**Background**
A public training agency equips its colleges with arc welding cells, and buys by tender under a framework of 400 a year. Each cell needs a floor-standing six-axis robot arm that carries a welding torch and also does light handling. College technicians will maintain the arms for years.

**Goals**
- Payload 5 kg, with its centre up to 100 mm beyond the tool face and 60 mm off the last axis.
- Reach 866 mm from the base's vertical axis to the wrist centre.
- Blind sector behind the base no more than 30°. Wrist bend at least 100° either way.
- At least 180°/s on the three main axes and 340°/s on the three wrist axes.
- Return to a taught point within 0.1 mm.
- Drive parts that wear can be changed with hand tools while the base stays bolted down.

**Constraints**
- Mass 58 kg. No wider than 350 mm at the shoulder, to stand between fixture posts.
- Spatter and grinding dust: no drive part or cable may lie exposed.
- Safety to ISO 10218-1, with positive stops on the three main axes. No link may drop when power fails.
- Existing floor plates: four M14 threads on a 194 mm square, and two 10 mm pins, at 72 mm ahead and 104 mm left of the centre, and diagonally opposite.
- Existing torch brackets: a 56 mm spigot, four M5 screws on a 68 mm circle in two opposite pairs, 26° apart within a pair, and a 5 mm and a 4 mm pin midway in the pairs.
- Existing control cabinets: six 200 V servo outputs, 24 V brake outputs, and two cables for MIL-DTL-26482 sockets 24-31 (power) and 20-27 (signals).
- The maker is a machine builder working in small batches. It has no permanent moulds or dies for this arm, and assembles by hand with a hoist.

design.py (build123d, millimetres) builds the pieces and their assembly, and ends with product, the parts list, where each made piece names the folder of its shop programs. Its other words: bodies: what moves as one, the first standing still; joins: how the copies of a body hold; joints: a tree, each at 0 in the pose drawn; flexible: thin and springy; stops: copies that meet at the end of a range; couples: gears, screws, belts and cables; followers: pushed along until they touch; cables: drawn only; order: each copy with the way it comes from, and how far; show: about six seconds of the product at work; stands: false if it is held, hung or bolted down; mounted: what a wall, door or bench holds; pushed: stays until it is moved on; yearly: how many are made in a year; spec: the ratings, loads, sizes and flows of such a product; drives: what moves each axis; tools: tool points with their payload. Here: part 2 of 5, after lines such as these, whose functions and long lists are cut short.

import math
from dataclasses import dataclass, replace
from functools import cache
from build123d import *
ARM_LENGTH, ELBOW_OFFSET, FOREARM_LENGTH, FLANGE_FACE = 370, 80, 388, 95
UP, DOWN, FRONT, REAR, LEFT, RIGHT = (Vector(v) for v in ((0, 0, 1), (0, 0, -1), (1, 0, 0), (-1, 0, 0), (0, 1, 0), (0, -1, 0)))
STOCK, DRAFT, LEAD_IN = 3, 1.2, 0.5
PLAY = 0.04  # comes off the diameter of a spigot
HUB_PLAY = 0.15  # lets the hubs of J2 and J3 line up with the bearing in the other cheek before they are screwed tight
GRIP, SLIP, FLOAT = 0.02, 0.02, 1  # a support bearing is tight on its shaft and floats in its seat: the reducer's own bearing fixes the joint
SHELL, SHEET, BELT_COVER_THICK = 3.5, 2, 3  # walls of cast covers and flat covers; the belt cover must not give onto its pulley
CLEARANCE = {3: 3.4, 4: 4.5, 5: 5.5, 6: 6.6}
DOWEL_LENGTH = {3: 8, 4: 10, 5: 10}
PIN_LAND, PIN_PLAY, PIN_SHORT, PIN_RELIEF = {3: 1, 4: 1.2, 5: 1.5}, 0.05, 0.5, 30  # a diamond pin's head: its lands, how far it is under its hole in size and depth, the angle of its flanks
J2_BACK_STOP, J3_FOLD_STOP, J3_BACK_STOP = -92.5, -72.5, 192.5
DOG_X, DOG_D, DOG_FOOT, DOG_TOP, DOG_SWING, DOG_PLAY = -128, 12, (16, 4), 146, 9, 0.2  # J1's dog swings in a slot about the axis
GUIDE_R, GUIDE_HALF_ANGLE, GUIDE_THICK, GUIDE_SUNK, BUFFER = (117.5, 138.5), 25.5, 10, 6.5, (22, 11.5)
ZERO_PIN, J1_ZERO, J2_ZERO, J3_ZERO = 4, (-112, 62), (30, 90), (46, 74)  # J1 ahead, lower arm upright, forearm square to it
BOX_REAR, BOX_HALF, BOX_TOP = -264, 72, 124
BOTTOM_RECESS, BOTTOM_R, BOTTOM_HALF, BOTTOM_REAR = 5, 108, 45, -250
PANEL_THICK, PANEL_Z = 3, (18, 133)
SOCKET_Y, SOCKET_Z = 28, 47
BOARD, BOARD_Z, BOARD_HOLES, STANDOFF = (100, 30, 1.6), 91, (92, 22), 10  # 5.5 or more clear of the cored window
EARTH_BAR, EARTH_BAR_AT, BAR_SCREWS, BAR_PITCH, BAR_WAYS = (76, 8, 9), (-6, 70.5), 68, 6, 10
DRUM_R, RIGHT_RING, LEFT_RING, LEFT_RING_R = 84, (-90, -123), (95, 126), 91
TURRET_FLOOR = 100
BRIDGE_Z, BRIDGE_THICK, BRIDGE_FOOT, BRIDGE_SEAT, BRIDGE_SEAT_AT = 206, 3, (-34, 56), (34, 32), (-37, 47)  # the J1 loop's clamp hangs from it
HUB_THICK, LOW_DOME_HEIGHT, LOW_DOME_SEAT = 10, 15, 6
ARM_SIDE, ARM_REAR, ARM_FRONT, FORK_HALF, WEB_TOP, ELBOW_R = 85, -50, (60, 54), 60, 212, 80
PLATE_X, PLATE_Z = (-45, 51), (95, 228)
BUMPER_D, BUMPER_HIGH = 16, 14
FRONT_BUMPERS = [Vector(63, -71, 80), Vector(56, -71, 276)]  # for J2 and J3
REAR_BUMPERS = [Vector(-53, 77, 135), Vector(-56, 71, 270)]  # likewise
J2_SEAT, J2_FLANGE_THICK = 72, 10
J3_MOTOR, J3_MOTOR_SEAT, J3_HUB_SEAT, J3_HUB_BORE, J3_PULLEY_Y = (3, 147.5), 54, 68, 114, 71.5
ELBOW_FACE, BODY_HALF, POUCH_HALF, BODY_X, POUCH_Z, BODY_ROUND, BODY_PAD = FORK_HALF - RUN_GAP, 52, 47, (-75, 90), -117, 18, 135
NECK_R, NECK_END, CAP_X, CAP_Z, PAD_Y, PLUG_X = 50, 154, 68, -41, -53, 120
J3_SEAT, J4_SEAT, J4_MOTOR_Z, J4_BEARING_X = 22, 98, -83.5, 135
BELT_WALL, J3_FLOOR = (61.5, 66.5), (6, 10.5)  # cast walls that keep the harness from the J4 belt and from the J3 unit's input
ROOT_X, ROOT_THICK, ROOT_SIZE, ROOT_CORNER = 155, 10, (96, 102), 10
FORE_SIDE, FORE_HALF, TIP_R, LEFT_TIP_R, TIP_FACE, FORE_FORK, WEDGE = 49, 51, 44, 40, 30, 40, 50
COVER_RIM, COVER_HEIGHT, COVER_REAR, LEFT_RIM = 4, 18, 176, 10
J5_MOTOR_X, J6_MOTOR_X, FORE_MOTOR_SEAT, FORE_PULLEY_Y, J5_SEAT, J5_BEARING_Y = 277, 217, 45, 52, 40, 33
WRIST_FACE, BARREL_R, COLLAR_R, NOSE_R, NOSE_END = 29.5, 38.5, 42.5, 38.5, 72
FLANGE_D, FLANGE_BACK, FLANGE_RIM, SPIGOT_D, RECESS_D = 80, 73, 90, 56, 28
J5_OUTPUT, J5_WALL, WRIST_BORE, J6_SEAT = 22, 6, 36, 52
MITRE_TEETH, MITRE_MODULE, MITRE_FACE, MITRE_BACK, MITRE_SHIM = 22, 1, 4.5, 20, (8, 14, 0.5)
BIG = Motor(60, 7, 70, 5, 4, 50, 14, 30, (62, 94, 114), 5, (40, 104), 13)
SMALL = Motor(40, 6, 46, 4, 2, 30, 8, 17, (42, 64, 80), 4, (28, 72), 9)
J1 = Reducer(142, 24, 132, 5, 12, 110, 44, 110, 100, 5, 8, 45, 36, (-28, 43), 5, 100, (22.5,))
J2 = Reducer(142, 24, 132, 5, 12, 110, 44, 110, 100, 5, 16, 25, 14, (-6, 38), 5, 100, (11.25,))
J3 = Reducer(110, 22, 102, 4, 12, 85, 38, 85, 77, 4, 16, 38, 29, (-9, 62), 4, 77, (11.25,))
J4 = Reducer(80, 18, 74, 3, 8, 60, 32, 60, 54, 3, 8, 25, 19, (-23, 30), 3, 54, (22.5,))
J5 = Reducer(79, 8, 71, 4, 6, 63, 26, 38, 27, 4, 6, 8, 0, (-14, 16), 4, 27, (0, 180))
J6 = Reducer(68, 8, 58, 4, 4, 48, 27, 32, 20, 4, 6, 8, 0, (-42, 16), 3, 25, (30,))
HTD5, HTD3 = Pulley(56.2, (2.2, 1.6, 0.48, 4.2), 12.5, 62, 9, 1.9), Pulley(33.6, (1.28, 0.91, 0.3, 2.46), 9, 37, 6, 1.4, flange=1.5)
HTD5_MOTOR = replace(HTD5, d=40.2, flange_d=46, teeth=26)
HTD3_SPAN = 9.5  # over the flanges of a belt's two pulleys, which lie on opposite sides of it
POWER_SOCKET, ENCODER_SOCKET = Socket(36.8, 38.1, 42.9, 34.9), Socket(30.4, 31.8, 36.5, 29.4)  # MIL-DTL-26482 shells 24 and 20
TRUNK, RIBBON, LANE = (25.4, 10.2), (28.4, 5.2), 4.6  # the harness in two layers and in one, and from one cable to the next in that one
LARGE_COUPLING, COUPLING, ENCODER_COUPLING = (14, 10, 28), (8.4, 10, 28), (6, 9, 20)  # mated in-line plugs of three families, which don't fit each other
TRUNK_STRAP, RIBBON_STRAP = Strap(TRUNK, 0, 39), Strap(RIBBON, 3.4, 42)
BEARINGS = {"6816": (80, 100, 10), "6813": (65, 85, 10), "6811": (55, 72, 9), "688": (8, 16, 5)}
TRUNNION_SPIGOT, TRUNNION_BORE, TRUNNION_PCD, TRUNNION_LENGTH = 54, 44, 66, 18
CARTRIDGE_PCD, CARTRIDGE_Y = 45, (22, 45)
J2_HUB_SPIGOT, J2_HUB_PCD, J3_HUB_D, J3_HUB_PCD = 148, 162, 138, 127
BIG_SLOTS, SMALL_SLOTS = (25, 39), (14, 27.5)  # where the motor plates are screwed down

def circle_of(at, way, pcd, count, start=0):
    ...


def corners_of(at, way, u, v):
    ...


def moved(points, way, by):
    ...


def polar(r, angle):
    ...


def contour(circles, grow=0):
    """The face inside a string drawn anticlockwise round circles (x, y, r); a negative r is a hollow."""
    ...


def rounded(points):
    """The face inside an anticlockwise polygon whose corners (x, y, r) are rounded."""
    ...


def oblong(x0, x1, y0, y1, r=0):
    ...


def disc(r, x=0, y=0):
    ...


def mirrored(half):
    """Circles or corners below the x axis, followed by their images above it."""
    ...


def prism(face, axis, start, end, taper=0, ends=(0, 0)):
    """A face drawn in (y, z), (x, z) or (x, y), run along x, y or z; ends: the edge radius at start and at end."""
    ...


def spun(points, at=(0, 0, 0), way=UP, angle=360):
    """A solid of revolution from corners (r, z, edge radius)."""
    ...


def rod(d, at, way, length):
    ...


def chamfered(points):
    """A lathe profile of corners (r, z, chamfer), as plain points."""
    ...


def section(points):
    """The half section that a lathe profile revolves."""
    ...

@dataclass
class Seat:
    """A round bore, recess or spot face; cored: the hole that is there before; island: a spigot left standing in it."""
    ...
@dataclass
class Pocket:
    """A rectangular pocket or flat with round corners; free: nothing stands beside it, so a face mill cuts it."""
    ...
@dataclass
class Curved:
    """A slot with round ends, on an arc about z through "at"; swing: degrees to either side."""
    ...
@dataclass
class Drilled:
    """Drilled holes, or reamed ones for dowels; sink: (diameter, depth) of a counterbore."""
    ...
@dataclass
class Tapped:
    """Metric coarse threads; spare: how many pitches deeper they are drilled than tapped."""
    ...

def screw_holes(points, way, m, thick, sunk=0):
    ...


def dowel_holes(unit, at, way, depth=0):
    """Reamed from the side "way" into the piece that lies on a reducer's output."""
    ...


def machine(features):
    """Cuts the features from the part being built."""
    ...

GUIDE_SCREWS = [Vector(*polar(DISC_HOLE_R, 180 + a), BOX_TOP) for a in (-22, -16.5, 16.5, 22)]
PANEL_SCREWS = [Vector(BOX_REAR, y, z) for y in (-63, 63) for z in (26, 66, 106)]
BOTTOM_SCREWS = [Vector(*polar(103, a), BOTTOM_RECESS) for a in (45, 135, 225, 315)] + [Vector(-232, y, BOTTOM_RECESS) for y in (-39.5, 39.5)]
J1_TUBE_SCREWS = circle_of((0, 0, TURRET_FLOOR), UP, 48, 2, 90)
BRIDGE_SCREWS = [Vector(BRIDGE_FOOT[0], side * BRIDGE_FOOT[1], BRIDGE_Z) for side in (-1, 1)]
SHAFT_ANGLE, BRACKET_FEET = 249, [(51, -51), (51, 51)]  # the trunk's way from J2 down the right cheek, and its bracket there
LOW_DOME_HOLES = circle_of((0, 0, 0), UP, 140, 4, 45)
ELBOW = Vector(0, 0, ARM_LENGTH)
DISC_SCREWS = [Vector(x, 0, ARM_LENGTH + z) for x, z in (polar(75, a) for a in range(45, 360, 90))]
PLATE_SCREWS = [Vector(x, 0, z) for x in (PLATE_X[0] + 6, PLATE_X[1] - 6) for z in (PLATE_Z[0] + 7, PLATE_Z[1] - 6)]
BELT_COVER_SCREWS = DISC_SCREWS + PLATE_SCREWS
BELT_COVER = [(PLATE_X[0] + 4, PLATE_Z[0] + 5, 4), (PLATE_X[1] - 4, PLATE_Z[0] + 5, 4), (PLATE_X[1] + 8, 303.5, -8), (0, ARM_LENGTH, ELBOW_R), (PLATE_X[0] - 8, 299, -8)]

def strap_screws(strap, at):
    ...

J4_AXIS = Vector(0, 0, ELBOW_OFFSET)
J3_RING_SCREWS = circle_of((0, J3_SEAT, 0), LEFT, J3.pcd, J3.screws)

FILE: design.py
J3_TRUNNION_SCREWS = circle_of((0, -ELBOW_FACE, 0), RIGHT, TRUNNION_PCD, 6)
J4_RING_SCREWS = circle_of(J4_AXIS + FRONT * J4_SEAT, FRONT, J4.pcd, J4.screws)
J4_MOTOR_AT = Vector(CAP_X, 0, J4_MOTOR_Z)
J4_PLATE_SCREWS = corners_of(J4_MOTOR_AT, FRONT, *SMALL_SLOTS[::-1])
CAP_SCREWS = [Vector(CAP_X, y, J4_MOTOR_Z + 2) for y in (-39.5, 39.5)]
REAR_SCREWS = circle_of(J4_AXIS + FRONT * BODY_X[0], REAR, 82, 4, 45)
NECK_PLUG = Vector(126, 8, ELBOW_OFFSET - NECK_R - 4)
TOP_PLUG = Vector(56, -22, 127)
PAD_SCREWS = [Vector(6, y, BODY_PAD) for y in (-16, 16)]
J4_MARK = Vector(146, PAD_Y, ELBOW_OFFSET)
J3_ZERO_BOSS = Vector(J3_ZERO[0], -ELBOW_FACE, J3_ZERO[1])  # behind the lower arm's ear


def elbow_section(inset=0):
    """Half round over the J4 axis, flat sides, and the pouch for the J4 motor below."""
    corner = (POUCH_HALF - BODY_ROUND, POUCH_Z + BODY_ROUND)
    return contour([(-corner[0], corner[1], BODY_ROUND), (*corner, BODY_ROUND), (0, ELBOW_OFFSET, BODY_HALF)], -inset)


def stop_lug(bumper, stop, outline):
    """Drawn about the middle of the bumper's face, as it stands when they meet; its draft widens it toward the housing."""
    side = math.copysign(1, bumper.Y)
    return Rot(0, stop, 0) * Pos(bumper - ELBOW) * prism(rounded(outline), "y", side * BUMPER_D / 2, -side * 44, -DRAFT)


@cache
def elbow_housing_skin():
    with BuildPart() as elbow:
        add(prism(elbow_section(), "x", BODY_X[0] + 1, BODY_X[1], ends=(7, BODY_ROUND - 1)))
        add(rod(2 * NECK_R, J4_AXIS, FRONT, NECK_END + STOCK))
        fillet([e for e in elbow.edges(Select.LAST) if 70 < e.center().X < 91 and abs(math.hypot((e @ 0.3).Y, (e @ 0.3).Z - ELBOW_OFFSET) - NECK_R) < 0.1], 16)
        add(prism(oblong(CAP_X + STOCK, 120, -140, CAP_Z - STOCK), "y", -70, 70), mode=Mode.SUBTRACT)  # the cap's place
        face = ELBOW_FACE + STOCK
        add(spun([(0, -face), (ELBOW_R + 1, -face), (ELBOW_R + 2.3, 0), (ELBOW_R + 1, face), (0, face)], way=LEFT))
        add(rod(2 * BODY_HALF - 7, J4_AXIS + FRONT * (BODY_X[0] - STOCK), FRONT, 12))
        add(stop_lug(FRONT_BUMPERS[1] + FRONT * BUMPER_HIGH, J3_FOLD_STOP, [(0, -9.5, 1), (5, -9.5, 2), (21, 13, 4), (26, 27, 4), (15, 33, 4), (0, 14, 4)]))
        add(stop_lug(REAR_BUMPERS[1] + REAR * BUMPER_HIGH, J3_BACK_STOP, [(0, -9.5, 1), (0, 9.5, 1), (-16, 6, 3), (-16, -6, 3)]))
        add(spun([(0, -12), (6, -12), (5, 0), (0, 0)], J3_ZERO_BOSS, RIGHT))
        add(prism(oblong(102, 141, ELBOW_OFFSET - 23, ELBOW_OFFSET + 20, 3), "y", -20, PAD_Y - 2, 2))
        add(prism(oblong(130, NECK_END - 1, ELBOW_OFFSET - 7, ELBOW_OFFSET + 7, 2), "y", -20, PAD_Y - 2, 2))
        for side in (-1, 1):  # pad for the user's wire feeder or valves
            add(prism(oblong(-9, 21, ELBOW_OFFSET + 20, BODY_PAD + 2.5, 3), "y", 0, side * 24, 2))
        add(spun([(0, -2), (7, -2), (9, 8), (0, 8)], NECK_PLUG))
    return elbow.part


@cache
def elbow_housing_room():
    """The harness's room, the J4 belt's duct in front of it, and the J3 unit's blind pocket on its left"""
    with BuildPart() as room:
        add(prism(elbow_section(5.5), "x", BODY_X[0] + 9, BODY_X[1] - 4.5, ends=(4, 10)))
        add(prism((elbow_section(5.4) & oblong(-60, 60, POUCH_Z, 0)).face(), "x", BODY_X[0] + 6, BODY_X[0] + 20, ends=(2.5, 0)))  # only the cover's screws need the thick rear wall
        add(prism(oblong(CAP_X - 6.5, 120, -140, CAP_Z + 5, 6), "y", -70, 70), mode=Mode.SUBTRACT)  # wall for the motor plate and the cap
        add(spun([(0, -ELBOW_FACE + 7), (ELBOW_R - 5, -ELBOW_FACE + 7, 4), (ELBOW_R - 5, ELBOW_FACE - 6, 4), (0, ELBOW_FACE - 6)], way=LEFT) - prism(oblong(CAP_X - 6.5, 120, -140, CAP_Z + 5, 6), "y", -70, 70))
        add(spun([(0, J3_SEAT - 8), (61.5, J3_SEAT - 8, 7), (65, 70), (0, 70)], way=LEFT), mode=Mode.SUBTRACT)
        add(spun([(0, ELBOW_FACE - 12), (41, ELBOW_FACE - 12, 3), (43, 70), (0, 70)], way=RIGHT), mode=Mode.SUBTRACT)
        face = ELBOW_FACE + STOCK
        add(prism(oblong(*BELT_WALL, CAP_Z - 5, 140), "y", -70, 70), mode=Mode.SUBTRACT)
        add(prism(oblong(45, BELT_WALL[1], -22, 22), "y", J3_SEAT - 8, 70), mode=Mode.SUBTRACT)  # joins that wall to the J3 boss
        add(spun([(0, J3_FLOOR[0]), (45, J3_FLOOR[0], 6), (46, J3_SEAT), (0, J3_SEAT)], way=LEFT), mode=Mode.SUBTRACT)
        add([rod(12, p + DOWN * 15, UP, 15) for p in PAD_SCREWS], mode=Mode.SUBTRACT)  # keep the pad's holes blind
        add(rod(48, RIGHT * face, LEFT, face - 30))
        add(spun([(0, J3_FLOOR[1]), (40, J3_FLOOR[1], 3), (41, J3_SEAT + STOCK), (J3.d / 2 - STOCK, J3_SEAT + STOCK), (J3.d / 2 - STOCK, face), (0, face)], way=LEFT))
        add(spun([(0, BODY_X[0] - STOCK), (34, BODY_X[0] - STOCK), (34, -50), (28, -40), (28, 50), (0, 50)], J4_AXIS, FRONT))
        add(spun([(0, 80), (28, 80), (28, J4_SEAT + STOCK), (J4.d / 2 - 2.5, J4_SEAT + STOCK), (J4.d / 2 - 2.5, NECK_END + STOCK), (0, NECK_END + STOCK)], J4_AXIS, FRONT))
        add(prism(oblong(-22, 22, J4_MOTOR_Z - 22, J4_MOTOR_Z + 22, 2), "x", 50, CAP_X + STOCK))
        add(prism(oblong(-31, 0, J4_MOTOR_Z - 7, J4_MOTOR_Z + 7, 2), "x", 50, CAP_X + STOCK))  # lets the plugs pass
        add(prism(oblong(CAP_X + 1, BODY_X[1] - 4.5, -23, 23, 3), "z", CAP_Z - STOCK, CAP_Z + 20))  # slot for the belt
    return room.part


ELBOW_HOUSING_WORK = [
    Seat((0, -ELBOW_FACE, 0), RIGHT, 2 * ELBOW_R + 7, cored=44),
    Seat((0, -ELBOW_FACE, 0), RIGHT, TRUNNION_SPIGOT, 13, cored=44, above=0, fit=True),
    Tapped(J3_TRUNNION_SCREWS, RIGHT, 5, 14),
    Drilled([J3_ZERO_BOSS], RIGHT, ZERO_PIN, 7, ream=True),
    Pocket((133, PAD_Y, ELBOW_OFFSET + 2), RIGHT, (52, 52), 6, above=3),
    Seat((PLUG_X, PAD_Y, ELBOW_OFFSET), RIGHT, 36, above=3),
    Seat((PLUG_X, PAD_Y, ELBOW_OFFSET), RIGHT, 24, 18, above=0),
    Tapped([J4_MARK], RIGHT, 3, 5.5),
    Seat((0, ELBOW_FACE, 0), LEFT, 2 * ELBOW_R + 7, cored=100),
    Seat((0, ELBOW_FACE, 0), LEFT, J3.d, ELBOW_FACE - J3_SEAT, cored=78, above=0, fit=True),
    Tapped(J3_RING_SCREWS, LEFT, J3.screw, 12),
    Seat(J4_AXIS + FRONT * NECK_END, FRONT, 2 * NECK_R + 16, cored=71),
    Seat(J4_AXIS + FRONT * NECK_END, FRONT, BEARINGS["6813"][1] + SLIP, NECK_END - J4_BEARING_X + FLOAT, cored=71, above=0, fit=True),
    Seat(J4_AXIS + FRONT * (J4_BEARING_X - FLOAT), FRONT, J4.d, J4_BEARING_X - FLOAT - J4_SEAT, cored=52, above=0, fit=True),
    Seat(J4_AXIS + FRONT * BELT_WALL[1], FRONT, 21, BELT_WALL[1] - BELT_WALL[0] + 2.5, above=1),  # the J4 cable tube turns in it
    Tapped(J4_RING_SCREWS, FRONT, J4.screw, 9),
    Pocket((CAP_X, 0, CAP_Z - 45), FRONT, (164, 90), 8, above=BODY_X[1] - CAP_X + 2),
    Tapped(J4_PLATE_SCREWS + CAP_SCREWS, FRONT, 4, 10),
    Seat(J4_AXIS + FRONT * BODY_X[0], REAR, 2 * BODY_HALF, cored=64),
    Tapped(REAR_SCREWS, REAR, 4, 11.5),
    Seat(NECK_PLUG, DOWN, 16, above=3),
    Tapped([NECK_PLUG], DOWN, 6, 13),
    Pocket((6, 0, BODY_PAD), UP, (40, 60), free=True),
    Seat(TOP_PLUG, UP, 14, above=5),
    Tapped(PAD_SCREWS, UP, 5, 8),
    Tapped([TOP_PLUG], UP, 4, 9),
]


def make_elbow_housing():
    with BuildPart() as elbow:
        add(elbow_housing_skin())
        add(elbow_housing_room(), mode=Mode.SUBTRACT)
        machine(ELBOW_HOUSING_WORK)
    return elbow.part


CAP_SEAT = 10
CAP_SCOOPS = [Vector(CAP_X + CAP_SEAT, math.copysign(41, p.Y), p.Z) for p in CAP_SCREWS]


@cache
def motor_cap_skin():
    """The corner of the elbow housing's own shape that covers the J4 pulley."""
    with BuildPart() as cap:
        add(prism(elbow_section(), "x", CAP_X - 2, BODY_X[1], 1.5, (0, BODY_ROUND - 1.5)))
        add(prism(rounded([(CAP_X - 3, CAP_Z - 0.4), (BODY_X[1] + 1, CAP_Z - 0.9), (BODY_X[1] + 1, 200), (CAP_X - 3, 200)]), "y", -60, 60), mode=Mode.SUBTRACT)
    return cap.part


@cache
def motor_cap_room():
    with BuildPart() as room:
        add(prism(elbow_section(SHELL), "x", CAP_X - 2, BODY_X[1] - SHELL, 1.5, (0, BODY_ROUND - 1.5 - SHELL)))
        for p in CAP_SCREWS:
            y0, y1 = sorted((p.Y * 34.5 / abs(p.Y), p.Y * 1.5))
            add(prism(oblong(y0 - 0.5, y1 + 0.5, p.Z - 9, p.Z + 9, 5), "x", BODY_X[1], CAP_X - 3, 2), mode=Mode.SUBTRACT)
        for p in CAP_SCOOPS:
            add(prism(disc(10, p.Y, p.Z), "x", BODY_X[1], p.X - SHELL, 2), mode=Mode.SUBTRACT)
    return room.part


MOTOR_CAP_WORK = [
    Pocket((CAP_X, 0, -79), REAR, (110, 90), free=True),
    screw_holes(CAP_SCREWS, REAR, 4, CAP_SEAT),
    *[Seat(p, FRONT, 14, above=13) for p in CAP_SCOOPS],
]


def make_motor_cap():
    with BuildPart() as cap:
        add(motor_cap_skin())
        add(motor_cap_room(), mode=Mode.SUBTRACT)
        machine(MOTOR_CAP_WORK)
    return cap.part


# ================================================================ Forearm
FORE_ROOT = ROOT_X + ROOT_THICK
WRIST = Vector(FOREARM_LENGTH, 0, 0)
FORE_SIDE_LINE = [(288, -FORE_HALF + 60, 60), (356, -TIP_R + 1 - 90, -90)]
EAR, LEFT_EAR = (FOREARM_LENGTH + 44.5, 0, 6), (FOREARM_LENGTH + 41.5, 0, 5)
COVER_SCREWS, LEFT_COVER_SCREWS = ([(184, -43), (239, -45), (239, 45), (184, 43), (322, -40), ear[:2], (322, 40)] for ear in (EAR, LEFT_EAR))
ROOT_SCREWS = corners_of((FORE_ROOT, 0, 0), FRONT, 39, 41.5)  # their heads clear the elbow housing's top
ROOT_DOWELS = [Vector(FORE_ROOT, y, 0) for y in (-39, 39)]
J5_MOTOR_AT, J6_MOTOR_AT = Vector(J5_MOTOR_X, -FORE_MOTOR_SEAT, 0), Vector(J6_MOTOR_X, FORE_MOTOR_SEAT, 0)
J5_RING_SCREWS = circle_of(WRIST + RIGHT * J5_SEAT, RIGHT, J5.pcd, J5.screws, 30)


def wedge(distance, round_r):
    """The forearm's blunt end between the cheeks; the wrist lies along it at the ends of its swing."""
    apex = FOREARM_LENGTH - distance / math.cos(math.radians(30))
    return apex, 0, round_r


def wedge_shoulder(distance, half, round_r):
    return wedge(distance, 0)[0] - half * math.tan(math.radians(30)), -half, round_r


def fore_outline(rear, corner, tip=TIP_R, ear=EAR):
    half = [(rear + corner, -FORE_HALF + corner, corner), *FORE_SIDE_LINE, (FOREARM_LENGTH, 0, tip)]
    return contour([*half, ear, *[(x, -z, r) for x, z, r in reversed(half)]])


@cache
def forearm_skin():
    with BuildPart() as fore:
        side, root = FORE_SIDE + STOCK, FORE_ROOT - STOCK
        add(prism(fore_outline(root, 0), "y", -side, 0))
        add(prism(fore_outline(root, 0, LEFT_TIP_R, LEFT_EAR), "y", 0, side))
        gap = [wedge(WEDGE, 20), wedge_shoulder(WEDGE, FORE_HALF + 0.5, 12), (280, -FORE_HALF - 0.5), (280, -70), (460, -70)]
        add(prism(rounded(mirrored(gap)), "y", -FORE_FORK, FORE_FORK), mode=Mode.SUBTRACT)
        for way, tip in ((RIGHT, TIP_R), (LEFT, LEFT_TIP_R)):
            add(rod(2 * tip - 1, WRIST + way * (TIP_FACE - 2.5), way, 15))
        for a in (-1, 1):  # the corners run out into the root plate's
            for b in (-1, 1):
                corner = Plane((FORE_ROOT, a * (ROOT_SIZE[0] - ROOT_CORNER) / 2, b * (ROOT_SIZE[1] - ROOT_CORNER) / 2), z_dir=(-1, a, b))
                add(corner * Solid.make_box(80, 80, 30, Plane((-40, -40, 0))), mode=Mode.SUBTRACT)
    return fore.part


@cache
def forearm_room():
    """The bay for both wrist motors, open to both sides"""
    with BuildPart() as room:
        side, bay = FORE_SIDE + STOCK, [(FORE_ROOT + 9, -FORE_HALF + 5, 22), wedge_shoulder(WEDGE + 5.5, FORE_HALF - 5, 8), wedge(WEDGE + 5.5, 15)]
        add(prism(rounded(mirrored(bay)), "y", -37, 37, ends=(6, 6)))
        for x in (J5_MOTOR_X, J6_MOTOR_X):
            add(prism(oblong(x - 23, x + 23, -22, 22, 3), "y", -side, side))
            add(prism(oblong(x - 7, x + 7, 0, 31, 3), "y", -side, side))  # lets the plugs pass
        add(rod(26, (FORE_ROOT - STOCK, 0, 0), FRONT, 20))
        add(rod(J5.body - 5, WRIST + RIGHT * side, LEFT, 2 * side))
    return room.part


FOREARM_WORK = [
    Pocket((300, -FORE_SIDE, 0), RIGHT, (290, 110), free=True),
    Seat(WRIST + RIGHT * FORE_SIDE, RIGHT, J5.d + 1, FORE_SIDE - J5_SEAT, cored=54, above=0),
    Seat(WRIST + RIGHT * J5_SEAT, RIGHT, J5.body, 13, cored=54, above=0, fit=True),
    Pocket(J5_MOTOR_AT, RIGHT, (52, 69), 5, above=5),
    Tapped(J5_RING_SCREWS, RIGHT, J5.screw, 14),
    Tapped(corners_of(J5_MOTOR_AT, RIGHT, *SMALL_SLOTS), RIGHT, 4, 10),
    Tapped([Vector(x, -FORE_SIDE, z) for x, z in COVER_SCREWS], RIGHT, 4, 10.5),
    Pocket((EAR[0] + EAR[2] + 1, -FORE_SIDE, 0), RIGHT, (4, 3), 1.4, FORE_SIDE - FORE_FORK + 0.5),  # J5's zero mark, which the wrist pointer meets
    Pocket((300, FORE_SIDE, 0), LEFT, (290, 110), free=True),
    Seat(WRIST + LEFT * FORE_SIDE, LEFT, BEARINGS["6811"][1] + SLIP, FORE_SIDE - J5_BEARING_Y + FLOAT, cored=54, above=0, fit=True),
    Seat(WRIST + LEFT * (J5_BEARING_Y - FLOAT), LEFT, 66, 5, cored=54, above=0),
    Pocket(J6_MOTOR_AT, LEFT, (52, 69), 5, above=5),
    Tapped(corners_of(J6_MOTOR_AT, LEFT, *SMALL_SLOTS), LEFT, 4, 10),
    Tapped([Vector(x, FORE_SIDE, z) for x, z in LEFT_COVER_SCREWS], LEFT, 4, 10.5),
    Pocket((FORE_ROOT, 0, 0), REAR, (110, 110), free=True),
    Tapped(ROOT_SCREWS, REAR, 5, 10),
    Drilled(ROOT_DOWELS, REAR, 5, 7, ream=True),
    *[Pocket((FOREARM_LENGTH + 1, 0, 0), way, (116, 2 * TIP_FACE), 10, 0.5, above=TIP_R + 1) for way in (UP, DOWN)],
]


def make_forearm():
    with BuildPart() as fore:
        add(forearm_skin())
        add(forearm_room(), mode=Mode.SUBTRACT)
        machine(FOREARM_WORK)
    return fore.part


# ---- Forearm covers: x as on the forearm, z out of its side
CROWN = mirrored([(201, -19, 23), (219, -28, 15.5), (239, -47, -9), (259, -28, 15.5), (296, -24, 20), (342, -59, -30), (FOREARM_LENGTH, 0, 29)])


@cache
def forearm_cover_skin():
    with BuildPart() as cover:
        add(prism(fore_outline(COVER_REAR, 7), "z", -2, COVER_RIM, 2))
        add(prism(contour(CROWN), "z", COVER_RIM, COVER_HEIGHT, 14, (0, 8)))
    return cover.part


@cache
def forearm_cover_room():
    with BuildPart() as room:
        add(prism(contour(CROWN, -SHELL + 6 * math.tan(math.radians(14))), "z", -2, COVER_HEIGHT - SHELL, 14, (0, 4.5)))
    return room.part


FOREARM_COVER_WORK = [
    Pocket((308, 0, 0), DOWN, (274, 110), free=True),
    screw_holes([Vector(x, y, 0) for x, y in COVER_SCREWS], DOWN, 4, COVER_RIM),
]


def make_right_forearm_cover():
    with BuildPart() as cover:
        add(forearm_cover_skin())
        add(forearm_cover_room(), mode=Mode.SUBTRACT)
        machine(FOREARM_COVER_WORK)
    return cover.part


@cache
def left_cover_skin():
    """Its rim is deeper beside the motors."""
    with BuildPart() as cover:
        add(prism(fore_outline(COVER_REAR, 7, LEFT_TIP_R, LEFT_EAR), "z", -2, LEFT_RIM, 2))
        add(prism(rounded([(316, COVER_RIM), (450, COVER_RIM), (450, 20), (270, 20)]), "y", -60, 60), mode=Mode.SUBTRACT)
        add(prism(contour(CROWN), "z", COVER_RIM, COVER_HEIGHT, 14, (0, 8)))
    return cover.part


LEFT_COVER_WORK = [
    FOREARM_COVER_WORK[0],
    screw_holes([Vector(x, y, 0) for x, y in LEFT_COVER_SCREWS], DOWN, 4, LEFT_RIM),
]


def make_left_forearm_cover():
    with BuildPart() as cover:
        add(left_cover_skin())
        add(forearm_cover_room(), mode=Mode.SUBTRACT)
        machine(LEFT_COVER_WORK)
    return cover.part


# ================================================================ Wrist housing
J5_OUT_SCREWS = circle_of((0, -J5_OUTPUT, 0), LEFT, J5.out_pcd, J5.out_screws, 30)
CARTRIDGE_SCREWS = circle_of((0, WRIST_FACE, 0), LEFT, CARTRIDGE_PCD, 4, 45)
J6_RING_SCREWS = circle_of((J6_SEAT, 0, 0), FRONT, J6.pcd, J6.screws, 45)
GREASE_PORTS = Tapped([Vector(-BARREL_R, y, 0) for y in (-8, 8)], REAR, 6, 11, spare=12)  # to fill and to vent the mitre gears' chamber
POINTER_Y = -37
POINTER_SCREWS = [Vector(67.5, POINTER_Y, z) for z in (-8, 8)]


@cache
def wrist_housing_skin():
    with BuildPart() as wrist:
        face = WRIST_FACE + 2.5
        add(Rot(0, 180, 0) * rod(2 * BARREL_R, RIGHT * 50, LEFT, 100))
        add(spun([(0, 0), (27, 0), (30, 30, 30), (NOSE_R - 1, 46, 12), (NOSE_R, 56, 40), (NOSE_R, NOSE_END + 2.5), (0, NOSE_END + 2.5)], way=FRONT))
        fillet([e for e in wrist.edges() if e.geom_type not in (GeomType.LINE, GeomType.CIRCLE)], 4)
        add([rod(2 * TIP_R - 1, way * face, way, 20) for way in (LEFT, RIGHT)], mode=Mode.SUBTRACT)
        add(spun([(0, -face), (COLLAR_R, -face), (COLLAR_R, -17, 2), (BARREL_R - 0.5, -13.5), (BARREL_R - 0.5, 19), (LEFT_TIP_R - 0.5, face), (0, face)], way=LEFT))
    return wrist.part


@cache
def wrist_housing_room():
    """A T of bores for the mitre gears"""
    with BuildPart() as room:
        face, bore = WRIST_FACE + 2.5, WRIST_BORE / 2 - 2.5
        add(spun([(0, -face), (30, -face), (30, -J5_OUTPUT - 4.5), (7, -J5_OUTPUT - 4.5), (7, -J5_OUTPUT + J5_WALL + 2), (bore, -J5_OUTPUT + J5_WALL + 2), (bore, face), (0, face)], way=LEFT))
        add(spun([(0, 0), (13.5, 0), (13.5, 22), (20, 36, 8), (20, J6_SEAT + 2.5), (J6.d / 2 - 2.5, J6_SEAT + 2.5), (J6.d / 2 - 2.5, NOSE_END + 2.5), (0, NOSE_END + 2.5)], way=FRONT))
    return room.part


WRIST_HOUSING_WORK = [
    Seat((0, -WRIST_FACE, 0), RIGHT, 2 * TIP_R + 2, cored=56, above=11),
    Seat((0, -WRIST_FACE, 0), RIGHT, J5.body + 3, WRIST_FACE - J5_OUTPUT - 2, above=0),
    Seat((0, -J5_OUTPUT - 2, 0), RIGHT, J5.out_d, 2, above=0, fit=True),
    screw_holes(J5_OUT_SCREWS, RIGHT, J5.out_screw, J5_WALL + 2),
    dowel_holes(J5, (0, -J5_OUTPUT, 0), RIGHT, J5_WALL + 2.5),
    Pocket((62, POINTER_Y, 0), RIGHT, (38, 32), 4, above=4),
    Tapped(POINTER_SCREWS, RIGHT, 3, 8),
    Seat((0, WRIST_FACE, 0), LEFT, 2 * TIP_R + 2, cored=27, above=11),
    Seat((0, WRIST_FACE, 0), LEFT, WRIST_BORE, WRIST_FACE + J5_OUTPUT - J5_WALL, above=0, fit=True),
    Tapped(CARTRIDGE_SCREWS, LEFT, 3, 9),
    Seat((NOSE_END, 0, 0), FRONT, 2 * NOSE_R + 4, cored=59),
    Seat((NOSE_END, 0, 0), FRONT, J6.d, NOSE_END - J6_SEAT, cored=36, above=0, fit=True),
    Tapped(J6_RING_SCREWS, FRONT, J6.screw, 9.5),
]


def make_wrist_housing():
    with BuildPart() as wrist:
        add(wrist_housing_skin())
        add(wrist_housing_room(), mode=Mode.SUBTRACT)
        machine([*WRIST_HOUSING_WORK, GREASE_PORTS])
    return wrist.part


ORING_CORD, GROOVE_WIDE, GROOVE_DEEP, SEALING_WASHER = 2, 2.8, 1.5, 1
J2_FLANGE_ORING, J2_HUB_ORING, J2_SEAL, J4_SEAL, J6_SEAL = 112, 84, (25, 52, 7), (70, 85, 8), (8, 14, 4)
ORIGIN, C = Vector(), LEAD_IN


def turned(profile, features=()):
    with BuildPart() as piece:
        revolve(section(profile), Axis.Z)
        if features:
            machine(features)
    return piece.part


def oring_groove(at, way, bore):
    return Seat(at, way, bore + 2 * GROOVE_WIDE, GROOVE_DEEP, above=0, island=bore)


J2_PILOT, J2_PILOT_HIGH = 79.8, 2.5  # the bore in the reducer's back
J2_SEAL_SEAT = J2_FLANGE_THICK + J2_PILOT_HIGH - J2_SEAL[2]
# Both pilots are cut in one chucking and keep the motor within 0.02 of the reducer's axis; the rim is free in the drum.
J2_FLANGE = [(BIG.spigot / 2 + 0.01, 0, C), (J2.d / 2 - 0.25, 0, C), (J2.d / 2 - 0.25, J2_FLANGE_THICK, C), (J2_PILOT / 2 - 0.01, J2_FLANGE_THICK), (J2_PILOT / 2 - 0.01, J2_FLANGE_THICK + J2_PILOT_HIGH, C),
             (J2_SEAL[1] / 2, J2_FLANGE_THICK + J2_PILOT_HIGH, C), (J2_SEAL[1] / 2, J2_SEAL_SEAT), (BIG.spigot / 2 + 0.01, J2_SEAL_SEAT)]

J2_FLANGE_WORK = [
    screw_holes(circle_of((0, 0, J2_FLANGE_THICK), UP, J2.pcd, J2.screws), UP, J2.screw, J2_FLANGE_THICK),
    oring_groove((0, 0, J2_FLANGE_THICK), UP, J2_FLANGE_ORING),
    *[Pocket((x, 0, 0), DOWN, (22, 5), 2, 4, above=0) for x in (-31, 31)],  # oil that passes the seal weeps out here, and not into the motor
    Tapped(circle_of(ORIGIN, UP, BIG.pcd, 4, 45), DOWN, BIG.screw, 6.3, spare=2),  # blind, with the oil behind them
]


def make_j2_motor_flange():
    return turned(J2_FLANGE, J2_FLANGE_WORK)


J2_HUB = [(0, 0), (J2.out_d / 2 + 0.01, 0), (J2.out_d / 2 + 0.01, -4, C), (J2_HUB_SPIGOT / 2 - HUB_PLAY / 2, -4, C), (J2_HUB_SPIGOT / 2 - HUB_PLAY / 2, 0), (LEFT_RING_R, 0, C), (LEFT_RING_R, HUB_THICK, C), (0, HUB_THICK)]
J2_OIL_PORTS = Tapped([Vector(0, y, HUB_THICK) for y in (-35, 35)], UP, 6, HUB_THICK + 2)  # filler with its breather above, drain below
J2_HUB_WORK = [
    screw_holes(circle_of((0, 0, HUB_THICK), UP, J2.out_pcd, J2.out_screws), UP, 5, HUB_THICK, 5.5),
    screw_holes(circle_of((0, 0, HUB_THICK), UP, J2_HUB_PCD, 8, 22.5), UP, 5, HUB_THICK, 5.5),
    Tapped(moved(LOW_DOME_HOLES, UP, HUB_THICK), UP, 4, 7.5),
    Pocket((J2_HUB_PCD / 2, 0, HUB_THICK), UP, (7, 5.05), 2.4, HUB_THICK + 0.5, above=0),  # the turret's dowel holds it against turning only
    dowel_holes(J2, (0, 0, HUB_THICK), UP, HUB_THICK + 0.5),
    oring_groove(ORIGIN, DOWN, J2_HUB_ORING),
]


def make_j2_hub():
    return turned(J2_HUB, [*J2_HUB_WORK, J2_OIL_PORTS])


J3_HUB_THICK, J3_HUB_RIM = 12.5, J3_HUB_SEAT - FORK_HALF
J3_HUB = [(33, 0, C), (J3.out_d / 2 + 0.01, 0), (J3.out_d / 2 + 0.01, -2.5, C), (50, -2.5, C), (50, 0.5), (J3_HUB_BORE / 2 - HUB_PLAY / 2, 0.5, C), (J3_HUB_BORE / 2 - HUB_PLAY / 2, J3_HUB_RIM),
          (J3_HUB_D / 2, J3_HUB_RIM, C), (J3_HUB_D / 2, J3_HUB_THICK, C), (33, J3_HUB_THICK, C)]
J3_HUB_WORK = [
    screw_holes(circle_of((0, 0, J3_HUB_THICK), UP, J3.out_pcd, J3.out_screws), UP, 4, J3_HUB_THICK, 4.5),
    screw_holes(circle_of((0, 0, J3_HUB_THICK), UP, J3_HUB_PCD, 6, 30), UP, 5, J3_HUB_THICK - J3_HUB_RIM),
    dowel_holes(J3, (0, 0, J3_HUB_THICK), UP, J3_HUB_THICK + 0.5),
]


def make_j3_hub():
    return turned(J3_HUB, J3_HUB_WORK)


TRUNNION_R, J4_SHAFT_R, CARTRIDGE_R = ((BEARINGS[number][0] + GRIP) / 2 for number in ("6816", "6813", "6811"))
TRUNNION = [(TRUNNION_BORE / 2, -4, 1.5), (TRUNNION_SPIGOT / 2 - PLAY / 2, -4, C), (TRUNNION_SPIGOT / 2 - PLAY / 2, 0), (TRUNNION_R, 0, C), (TRUNNION_R, 15),
            (42.5, 15), (42.5, TRUNNION_LENGTH, C), (25, TRUNNION_LENGTH), (25, TRUNNION_LENGTH - 2), (TRUNNION_BORE / 2, TRUNNION_LENGTH - 2, C)]
TRUNNION_WORK = [screw_holes(circle_of((0, 0, TRUNNION_LENGTH), UP, TRUNNION_PCD, 6), UP, 5, TRUNNION_LENGTH, 5.5)]


def make_trunnion():
    return turned(TRUNNION, TRUNNION_WORK)


LINER = [(20, -14, 1), (TRUNNION_BORE / 2 + 0.04, -14, C), (TRUNNION_BORE / 2 + 0.04, TRUNNION_LENGTH - 2), (24.8, TRUNNION_LENGTH - 2), (24.8, TRUNNION_LENGTH + 0.5, 0.3), (20, TRUNNION_LENGTH + 0.5, 2)]


def make_trunnion_liner():
    """Keeps the turning harness off the steel and off the cast bore behind it."""
    return turned(LINER)


J4_OUTPUT = J4_SEAT + J4.length
J4_SHAFT_LENGTH = ROOT_X + 2 - J4_OUTPUT
J4_SHOULDER = J4_BEARING_X + BEARINGS["6813"][2] - J4_OUTPUT
J4_SHAFT = [(20, 0, C), (J4.out_d / 2 + 0.01, 0), (J4.out_d / 2 + 0.01, -2, 0.3), (J4_SHAFT_R, -2, 0.8), (J4_SHAFT_R, J4_SHOULDER), (J4_SEAL[0] / 2, J4_SHOULDER), (J4_SEAL[0] / 2, J4_SHAFT_LENGTH, C),
            (23.1, J4_SHAFT_LENGTH, 0.3), (23.1, J4_SHAFT_LENGTH - 2), (20, J4_SHAFT_LENGTH - 2)]
J4_SHAFT_WORK = [
    screw_holes(circle_of((0, 0, J4_SHAFT_LENGTH), UP, J4.out_pcd, J4.out_screws), UP, 3, J4_SHAFT_LENGTH),
    dowel_holes(J4, (0, 0, J4_SHAFT_LENGTH), UP),
    replace(dowel_holes(J4, ORIGIN, UP), way=DOWN),
]


def make_j4_shaft():
    return turned(J4_SHAFT, J4_SHAFT_WORK)


CARTRIDGE_LENGTH, CARTRIDGE_SPIGOT = CARTRIDGE_Y[1] - WRIST_FACE, WRIST_FACE - CARTRIDGE_Y[0]
CARTRIDGE_SHOULDER = J5_BEARING_Y + BEARINGS["6811"][2] - WRIST_FACE
CARTRIDGE_BORE_R = (BEARINGS["688"][1] - GRIP / 2) / 2  # miniature bearings take half the interference
CARTRIDGE = [(CARTRIDGE_BORE_R, -CARTRIDGE_SPIGOT, 0.3), (WRIST_BORE / 2 - PLAY / 2, -CARTRIDGE_SPIGOT, C), (WRIST_BORE / 2 - PLAY / 2, 0), (CARTRIDGE_R, 0, C), (CARTRIDGE_R, CARTRIDGE_SHOULDER), (29.5, CARTRIDGE_SHOULDER),
             (29.5, CARTRIDGE_LENGTH, C), (CARTRIDGE_BORE_R, CARTRIDGE_LENGTH, 0.3), (CARTRIDGE_BORE_R, CARTRIDGE_LENGTH - 5), (J6_SEAL[1] / 2, CARTRIDGE_LENGTH - 5), (J6_SEAL[1] / 2, 5 - CARTRIDGE_SPIGOT), (CARTRIDGE_BORE_R, 5 - CARTRIDGE_SPIGOT)]
CARTRIDGE_WORK = [screw_holes(circle_of((0, 0, CARTRIDGE_LENGTH), UP, CARTRIDGE_PCD, 4, 45), UP, 3, CARTRIDGE_LENGTH, 3.2)]


def make_bevel_cartridge():
    return turned(CARTRIDGE, CARTRIDGE_WORK)


CROSS_END, CROSS_SET, MITRE_SET = FORE_PULLEY_Y + HTD3_SPAN, FORE_PULLEY_Y + (HTD3.width + HTD3.flange) / 2, MITRE_BACK - 3
MITRE_SHOULDER = MITRE_BACK + MITRE_SHIM[2]  # each gear thrusts against a shim, which is chosen for 0.05 of backlash
CROSS_SHAFT = [(0, 10), (3.99, 10, C), (3.99, MITRE_SHOULDER), (5.2, MITRE_SHOULDER), (5.2, CARTRIDGE_Y[0]), (3.99, CARTRIDGE_Y[0]), (3.99, CROSS_END, C), (0, CROSS_END)]
CROSS_SHAFT_WORK = [Pocket((3.5, 0, z), FRONT, (16, 5), 2, above=1) for z in (MITRE_SET, CROSS_SET)]  # flats for the set screws


def make_cross_shaft():
    return turned(CROSS_SHAFT, CROSS_SHAFT_WORK)


SPACER = [(4.05, 0), (5.2, 0), (5.2, FORE_PULLEY_Y - CARTRIDGE_Y[1]), (4.05, FORE_PULLEY_Y - CARTRIDGE_Y[1])]


def make_pulley_spacer():
    return turned(SPACER)


J6_OUTPUT = J6_SEAT + J6.length
TOOL_FLANGE = [(0, J6_OUTPUT), (J6.out_d / 2 + 0.01, J6_OUTPUT), (J6.out_d / 2 + 0.01, J6_OUTPUT - 2, 0.3), (26, J6_OUTPUT - 2), (26, FLANGE_BACK, C), (FLANGE_D / 2, FLANGE_BACK, C), (FLANGE_D / 2, FLANGE_RIM, 2),
               (SPIGOT_D / 2, FLANGE_RIM), (SPIGOT_D / 2, FLANGE_FACE, 0.8), (RECESS_D / 2, FLANGE_FACE, C), (RECESS_D / 2, FLANGE_RIM), (0, FLANGE_RIM)]
TOOL_PADS, TOOL_PINS, TOOL_R, FLANGE_FLAT = (90, 270), (5, 4), 34, 38.5  # the pins differ, so that a tool goes on one way round only
FLANGE_MARK, FLANGE_SUNK = Vector(-FLANGE_FLAT, 0, 84), 5.5
TOOL_FLANGE_WORK = [
    Drilled(circle_of((0, 0, FLANGE_RIM), UP, J6.out_pcd, J6.out_screws), UP, CLEARANCE[J6.out_screw], FLANGE_RIM - J6_OUTPUT + 0.5, (7.5, FLANGE_SUNK)),
    *[Pocket(p, UP, (5, 14), 2, 0.5, above=1) for p in corners_of((0, 0, FLANGE_RIM), UP, 15.5, TOOL_R)],  # set off the two pads, which are flush with the rim
    Tapped([Vector(*polar(TOOL_R, a + s * 13), FLANGE_RIM) for a in TOOL_PADS for s in (-1, 1)], UP, 5, 10),
    *[Drilled([Vector(*polar(TOOL_R, a), FLANGE_RIM)], UP, d, 8, ream=True) for a, d in zip(TOOL_PADS, TOOL_PINS)],
    replace(dowel_holes(J6, (0, 0, J6_OUTPUT), UP), way=DOWN),
    Pocket((-FLANGE_FLAT, 0, 80.5), REAR, (8.5, 22), 3, above=3),
    Tapped([FLANGE_MARK], REAR, 3, 6),
]


def make_tool_flange():
    return turned(TOOL_FLANGE, TOOL_FLANGE_WORK)


TUBE_FLANGE, TUBE_END, CLAMP_POST, CLAMP_THICK = 4, 15.5 - TURRET_FLOOR, 35, 8
CLAMP_Z, CLAMP_SCREWS = BRIDGE_Z - CLAMP_POST - CLAMP_THICK, [Vector(0, y, 0) for y in (-24, 24)]
SADDLE_X, SADDLE_HOLES, SADDLE_THREAD = -50, (-18, 18), 9
J1_TUBE = [(15, TUBE_END, 1.3), (17, TUBE_END, 0.3), (17, 0), (29, 0), (29, TUBE_FLANGE, C), (15, TUBE_FLANGE, 2)]
J1_TUBE_WORK = [screw_holes(moved(J1_TUBE_SCREWS, DOWN, TURRET_FLOOR - TUBE_FLANGE), UP, 4, TUBE_FLANGE)]
J4_TUBE_END = BELT_WALL[0] - 2.5 - J4_OUTPUT - J4_SHAFT_LENGTH  # it carries the wrist leads through the J4 pulley and the wall behind it
J4_TUBE = [(7.5, J4_TUBE_END, 0.8), (9, J4_TUBE_END), (9, -2), (23, -2), (23, 0), (7.5, 0, 0.8)]
GUARD_THICK, GUARD_SCREWS = 11.8, [Vector(0, y, 0) for y in (-27, 27)]
GUARD = [(17.5, 0), (36, 0), (36, GUARD_THICK, C), (17.5, GUARD_THICK, C)]
GUARD_WORK = [Pocket((-25, 0, 0), DOWN, (40, TRUNK[0] + 1.6), 5, TRUNK[1] - 0.4, above=0), Tapped(GUARD_SCREWS, DOWN, 4, 7.5)]
DOG = [(0, 0), (DOG_FOOT[0] / 2, 0, C), (DOG_FOOT[0] / 2, DOG_FOOT[1], C), (DOG_D / 2, DOG_FOOT[1]), (DOG_D / 2, DOG_TOP - BOX_TOP, 1), (0, DOG_TOP - BOX_TOP)]


def make_stop_dog():
    """The turret's two black screws push it, by its urethane buffer, to either end of its slot, so that J1 swings 344 degrees between stops.

    The buffer takes a run onto the stop at teaching speed and the motor's stall; a runaway bends the dog, which is then changed.
    """
    return turned(DOG)


def make_cable_guard():
    """Roofs the trunk over under the J1 pulley, and takes the end of the tube."""
    return turned(GUARD, GUARD_WORK)


def make_j1_cable_tube():
    return turned(J1_TUBE, J1_TUBE_WORK)


def make_cable_clamp():
    """Grips the trunk on the turret's side of J1, at the end of its loop; it hangs above the loop, so that nothing stands in its sweep."""
    with BuildPart() as clamp:
        with BuildSketch():
            SlotOverall(60, 24, rotation=90)
            RectangleRounded(*TRUNK, 2.4, rotation=90, mode=Mode.SUBTRACT)
            with Locations(*CLAMP_SCREWS):
                Circle(2, mode=Mode.SUBTRACT)
        extrude(amount=CLAMP_THICK)
    return clamp.part


def make_cable_saddle():
    """Holds the trunk down on the bottom plate, clear of the J1 pulley and belt."""
    with BuildPart() as saddle:
        add(prism(oblong(-23, 23, 0, 14), "x", -5, 5))
        add(prism(oblong(-TRUNK[0] / 2, TRUNK[0] / 2, -3, TRUNK[1], 1), "x", -5, 5), mode=Mode.SUBTRACT)
        add([rod(4, (0, y, 0), UP, SADDLE_THREAD) for y in SADDLE_HOLES], mode=Mode.SUBTRACT)
    return saddle.part


def make_strap(strap):
    """The cables run through it along y."""
    with BuildPart() as clamp:
        half, roof = strap.window[0] / 2, strap.floor + strap.window[1]
        add(prism(oblong(-strap.screws / 2 - 4.5, strap.screws / 2 + 4.5, 0, strap.ears), "y", -5, 5))
        add(prism(oblong(-half - 2.5, half + 2.5, 0, roof + 2.4), "y", -5, 5))
        add(prism(oblong(-half, half, strap.floor or -3, roof, 1), "y", -5, 5), mode=Mode.SUBTRACT)
        add([rod(CLEARANCE[4], p, UP, strap.ears) for p in strap_screws(strap, ORIGIN)], mode=Mode.SUBTRACT)
    return clamp.part


HOLDER_Y, HOLDER_FLOOR, HOLDER_THREAD, HOLDER_SCREWS = -11, 8.5, 7, [Vector(x, 0, 0) for x in (-11, 11)]
RIBBON_LANES = {(joint, signal): LANE * (2 * k - signal - 1.5) for k, joint in enumerate(("J4", "J5", "J6")) for signal in (0, 1)}
HOLDER_WINDOWS = {lead: (Vector(x, 0, HOLDER_FLOOR + (COUPLING[1] + ENCODER_COUPLING[1] / 2 if lead[1] else COUPLING[1] / 2)), ENCODER_COUPLING if lead[1] else COUPLING) for lead, x in RIBBON_LANES.items()}


def make_coupling_holder():
    """Grips a row of three power couplings and one of three encoder couplings on the elbow's rear cover."""
    with BuildPart() as holder:
        add(prism(oblong(-18, 18, 0, HOLDER_FLOOR + COUPLING[1] + ENCODER_COUPLING[1] + 2.5, 1), "y", -7, 7))
        add([Pos(p) * prism(oblong(-w / 2, w / 2, -h / 2, h / 2), "y", -7, 7) for p, (w, h, _) in HOLDER_WINDOWS.values()], mode=Mode.SUBTRACT)
        add([rod(4, p, UP, HOLDER_THREAD) for p in HOLDER_SCREWS], mode=Mode.SUBTRACT)
    return holder.part


TRAY_FOOT, TRAY_WEB, TRAY_X, TRAY_Z, TIE_X, TIE = 2.5, (7.5, 10.5), (-39, 26), (52, 55), -32, (4.8, 1.2)
TRAY_Y = (HOLDER_Y - RIBBON[0] / 2, HOLDER_Y + RIBBON[0] / 2)


def make_harness_tray():
    """In the elbow's frame. The J3 loop is tied under its floor, and the coil of the wrist leads lies on it."""
    with BuildPart() as tray:
        rear, top, bottom = BODY_X[0], ELBOW_OFFSET + 8, ELBOW_OFFSET - 8
        add(prism(oblong(HOLDER_Y - 17, TRAY_WEB[1], bottom, top, 2), "x", rear, rear + TRAY_FOOT))
        add(prism(rounded([(rear, bottom - 8), (TRAY_X[0] - 8, TRAY_Z[0], 10), (-14, TRAY_Z[0]), (-14, TRAY_Z[1]), (-24, TRAY_Z[1] + 2, 10), (-50, top - 2, 10), (rear, top - 2)]), "y", *TRAY_WEB))
        add(prism(oblong(*TRAY_X, TRAY_Y[0], TRAY_WEB[1], 3), "z", *TRAY_Z, ends=(1, 1)))
        add(prism(oblong(TIE_X - TIE[0] / 2 - 0.5, TIE_X + TIE[0] / 2 + 0.5, TRAY_Y[1], TRAY_Y[1] + 2 * TIE[1], 0.5), "z", *TRAY_Z), mode=Mode.SUBTRACT)
        add([rod(CLEARANCE[4], (rear, HOLDER_Y + p.X, ELBOW_OFFSET), FRONT, TRAY_FOOT) for p in HOLDER_SCREWS], mode=Mode.SUBTRACT)
    return tray.part


def make_cable_tie():
    """Drawn tight round the tray's floor and the six leads under it."""
    with BuildPart() as tie:
        bundle = (*TRAY_Y, TRAY_Z[0] - RIBBON[1], TRAY_Z[1])
        outside = [side + TIE[1] * way for side, way in zip(bundle, (-1, 1, -1, 1))]
        add(prism((oblong(*outside, 0.5 + TIE[1]) - oblong(*bundle)).face(), "x", TIE_X - TIE[0] / 2, TIE_X + TIE[0] / 2))
        add(prism(oblong(HOLDER_Y - 3, HOLDER_Y + 3, TRAY_Z[1], TRAY_Z[1] + 5, 0.5), "x", TIE_X - 4, TIE_X + 4))
    return tie.part


def make_j4_cable_tube():
    return turned(J4_TUBE)


# ---- Timing pulleys, HTD 5M and 3M: the flange lies on z = 0
MOTOR_HUB, KEY_WIDTH, KEY_TOP, TIP_STOCK = (28, 8), 5, 9, 0.1
COLLAR = {J1.shaft: 7.5, J4.shaft: 5.5}  # by bore: where the rim is too thin for set screws, the flange is this much thicker


def pulley_profile(kind, bore, hub=()):
    r, collar = bore / 2 + 0.01, COLLAR.get(bore, 0)
    back = [(r, -hub[1], C), (hub[0] / 2, -hub[1], C), (hub[0] / 2, 0)] if hub else [(r, -collar, 0.3)]
    return [*back, (kind.flange_d / 2, -collar), (kind.flange_d / 2, kind.flange), (kind.d / 2 + TIP_STOCK, kind.flange), (kind.d / 2 + TIP_STOCK, kind.width), (r, kind.width, 0.3)]


def set_screw_mouth(kind, bore):
    """Radius and height: in the collar if there is one, else among the teeth."""
    return (kind.flange_d / 2, (kind.flange - COLLAR[bore]) / 2) if bore in COLLAR else (kind.d / 2, (kind.width + kind.flange) / 2)


def pulley_screws(kind, bore, hub=()):
    """Set screws: one over the key or flat of a motor's shaft, two on a reducer's hollow shaft."""
    if hub:
        return Tapped([Vector(hub[0] / 2, 0, -hub[1] / 2)], FRONT, 4, hub[0] / 2 - KEY_TOP + 1.5),
    ways, (r, z) = (FRONT,) if bore < 10 else (FRONT, LEFT), set_screw_mouth(kind, bore)
    return [Tapped([way * r + UP * z], way, 3 if kind is HTD3 else 4, r - bore / 2 + 1.5) for way in ways]


def groove_circles(kind):
    """The HTD groove that lies on x: a round tip, the round root, and the next tip."""
    depth, root, tip, span = kind.groove
    x = math.sqrt((kind.d / 2 - tip) ** 2 - (span / 2) ** 2)
    return [(x, -span / 2, tip), (kind.d / 2 - depth + root, 0, -root), (x, span / 2, tip)]


def pulley(kind, bore, hub=()):
    with BuildPart() as piece:
        revolve(section(pulley_profile(kind, bore, hub)), Axis.Z)
        teeth = contour([(*tuple(Vector(x, y).rotate(Axis.Z, 360 * k / kind.teeth))[:2], r) for k in range(kind.teeth) for x, y, r in groove_circles(kind)])
        add(prism((disc(kind.flange_d) - teeth).face(), "z", kind.flange, kind.width + 1), mode=Mode.SUBTRACT)
        if hub:  # DIN 6885 keyway
            add(prism(oblong(0, KEY_TOP + 0.3, -KEY_WIDTH / 2, KEY_WIDTH / 2), "z", -hub[1], kind.width), mode=Mode.SUBTRACT)
        machine(pulley_screws(kind, bore, hub))
    return piece.part


def make_large_motor_pulley():
    return pulley(HTD5_MOTOR, BIG.shaft, MOTOR_HUB)


def make_j1_pulley():
    return pulley(HTD5, J1.shaft)


def make_j3_pulley():
    return pulley(HTD5, J3.shaft)


def make_j4_pulley():
    return pulley(HTD3, J4.shaft)


def make_small_pulley():
    return pulley(HTD3, SMALL.shaft)


# ================================================================ Plates and sheet covers, on z = 0
@dataclass
class Plate:
    outline: Face
    thick: float
    holes: list = ()  # (x, y, d), or with the slot's travel (dx, dy) after them
    work: list = ()

    def blank(self):
        openings = [contour([(x - s[0], y - s[1], d / 2), (x + s[0], y + s[1], d / 2)]) if s else disc(d / 2, x, y) for x, y, d, *s in self.holes]
        return self.outline.cut(*openings).face() if openings else self.outline


def plate(sizes):
    with BuildPart() as piece:
        extrude(sizes.blank(), sizes.thick, dir=UP)
        if sizes.work:
            machine(sizes.work)
    return piece.part


def motor_plate(motor, size, screws, travel):
    """Slotted along the belt, to tension it."""
    slots = [(p.X, p.Y, CLEARANCE[motor.screw], *travel) for p in corners_of(ORIGIN, UP, *screws)]
    taps = Tapped(circle_of((0, 0, motor.plate), UP, motor.pcd, motor.screws, 135), UP, motor.screw, motor.plate + 2)
    return Plate(oblong(-size[0] / 2, size[0] / 2, -size[1] / 2, size[1] / 2, 6), motor.plate, [(0, 0, motor.spigot + 0.3), *slots], [taps])


J1_MOTOR_PLATE = motor_plate(BIG, (64, 94), BIG_SLOTS, (1.5, 0))
J3_MOTOR_PLATE = motor_plate(BIG, (66, 93), BIG_SLOTS, (0, 1.5))
SMALL_MOTOR_PLATE = motor_plate(SMALL, (46, 66), SMALL_SLOTS, (1.5, 0))
ELBOW_DISC = Plate(disc(ELBOW_R), SHEET, [(p.X, p.Z - ARM_LENGTH, CLEARANCE[4]) for p in DISC_SCREWS])
ARM_PLATE = Plate(oblong(*PLATE_X, *PLATE_Z, 4), SHEET, [(p.X, p.Z, CLEARANCE[4]) for p in PLATE_SCREWS])
BELT_COVER_PLATE = Plate(contour(BELT_COVER), BELT_COVER_THICK, [(p.X, p.Z, CLEARANCE[4]) for p in BELT_COVER_SCREWS])
REAR_COVER = Plate(disc(BODY_HALF - 4), SHEET, [(p.Y, p.Z - ELBOW_OFFSET, CLEARANCE[4]) for p in REAR_SCREWS] + [(HOLDER_Y + p.X, 0, CLEARANCE[4]) for p in HOLDER_SCREWS])
SADDLE_SCREWS = [Vector(SADDLE_X, y, BOTTOM_RECESS) for y in SADDLE_HOLES] + moved(GUARD_SCREWS, UP, BOTTOM_RECESS)
BOTTOM_PLATE = Plate((disc(BOTTOM_R) + oblong(BOTTOM_REAR, 0, -BOTTOM_HALF, BOTTOM_HALF, 10)).face(), SHEET, [(p.X, p.Y, CLEARANCE[4]) for p in BOTTOM_SCREWS + SADDLE_SCREWS])
SOCKETS = {POWER_SOCKET: Vector(-SOCKET_Y, SOCKET_Z, 0), ENCODER_SOCKET: Vector(SOCKET_Y, SOCKET_Z, 0)}
STANDOFFS = corners_of((0, BOARD_Z, 0), UP, BOARD_HOLES[0] / 2, BOARD_HOLES[1] / 2)
EARTH_BAR_SCREWS = [Vector(*EARTH_BAR_AT, PANEL_THICK) + way * BAR_SCREWS / 2 for way in (REAR, FRONT)]
CONNECTOR_PLATE = Plate(oblong(-BOX_HALF + 1, BOX_HALF - 1, *PANEL_Z, 4), PANEL_THICK, [(p.Y, p.Z, CLEARANCE[4]) for p in PANEL_SCREWS] + [(p.X, p.Y, socket.body + 0.6) for socket, p in SOCKETS.items()], [
    Tapped([q for socket, p in SOCKETS.items() for q in corners_of(p + UP * PANEL_THICK, UP, socket.screws / 2, socket.screws / 2)] + EARTH_BAR_SCREWS, UP, 3, PANEL_THICK + 1.5),
    Drilled(moved(STANDOFFS, UP, PANEL_THICK), UP, 4.2, PANEL_THICK + 0.5, ream=True)])
ROOT_PLATE = Plate(rounded(chamfered([(p.X, p.Y, ROOT_CORNER) for p in corners_of(ORIGIN, UP, ROOT_SIZE[0] / 2, ROOT_SIZE[1] / 2)])), ROOT_THICK, [(0, 0, 18)], [
    screw_holes(circle_of((0, 0, ROOT_THICK), UP, J4.out_pcd, J4.out_screws), UP, 3, ROOT_THICK, 3.5),
    Drilled([Vector(p.Y, p.Z, ROOT_THICK) for p in ROOT_DOWELS], UP, 5, DOWEL_LENGTH[5] / 2 + PIN_SHORT, ream=True),  # blind: J4's seal lies behind them
    Seat(ORIGIN, DOWN, J4_SEAL[0] + PLAY, 2, cored=17, above=0, fit=True),
    replace(dowel_holes(J4, (0, 0, 2), UP), way=DOWN),
    Drilled([Vector(p.Y, p.Z, 0) for p in ROOT_SCREWS], DOWN, CLEARANCE[5], ROOT_THICK + 0.5, (9, 5.5))])
ROOT_MARK_HOLE = Tapped([Vector(-ROOT_SIZE[0] / 2, 0, ROOT_THICK / 2)], REAR, 3, 4.5, spare=2)
GUIDE_SECTOR = (disc(GUIDE_R[1]) - disc(GUIDE_R[0])) & rounded([(0, 0), polar(200, 180 - GUIDE_HALF_ANGLE), polar(200, 180 + GUIDE_HALF_ANGLE)])
STOP_GUIDE = Plate(GUIDE_SECTOR.face().fillet_2d(3, GUIDE_SECTOR.vertices()), GUIDE_THICK, work=[
    Curved((DOG_X, 0, 0), DOWN, DOG_FOOT[0] + 3 * DOG_PLAY, DOG_SWING, DOG_FOOT[1] + DOG_PLAY),
    Curved((DOG_X, 0, DOG_FOOT[1]), DOWN, DOG_D + DOG_PLAY, DOG_SWING, GUIDE_THICK - DOG_FOOT[1] + 0.5),
    screw_holes(moved(GUIDE_SCREWS, UP, GUIDE_THICK - BOX_TOP), UP, 6, GUIDE_THICK, GUIDE_SUNK)])
BRACKET_STRAP = 33
CLAMP_BRIDGE = Plate(contour(mirrored([(p.X, p.Y, 6) for p in (BRIDGE_SCREWS[0], CLAMP_SCREWS[0])])), BRIDGE_THICK, [(p.X, p.Y, CLEARANCE[4]) for p in BRIDGE_SCREWS + CLAMP_SCREWS])
CABLE_BRACKET = Plate(contour([(27, -22, 5), (*BRACKET_FEET[0], 5.5), (56, -24, -10), (56, 24, -10), (*BRACKET_FEET[1], 5.5), (27, 22, 5)]), 4, [(*p, CLEARANCE[4]) for p in BRACKET_FEET], [
    Tapped([Vector(BRACKET_STRAP, p.X, 4) for p in strap_screws(TRUNK_STRAP, ORIGIN)], UP, 4, 6)])
PEG_HOLE, PEGS = 5, {(joint, signal): Vector(side * (12.5 if signal else 24), 45) for joint, side in (("J2", 1), ("J3", -1)) for signal in (0, 1)}
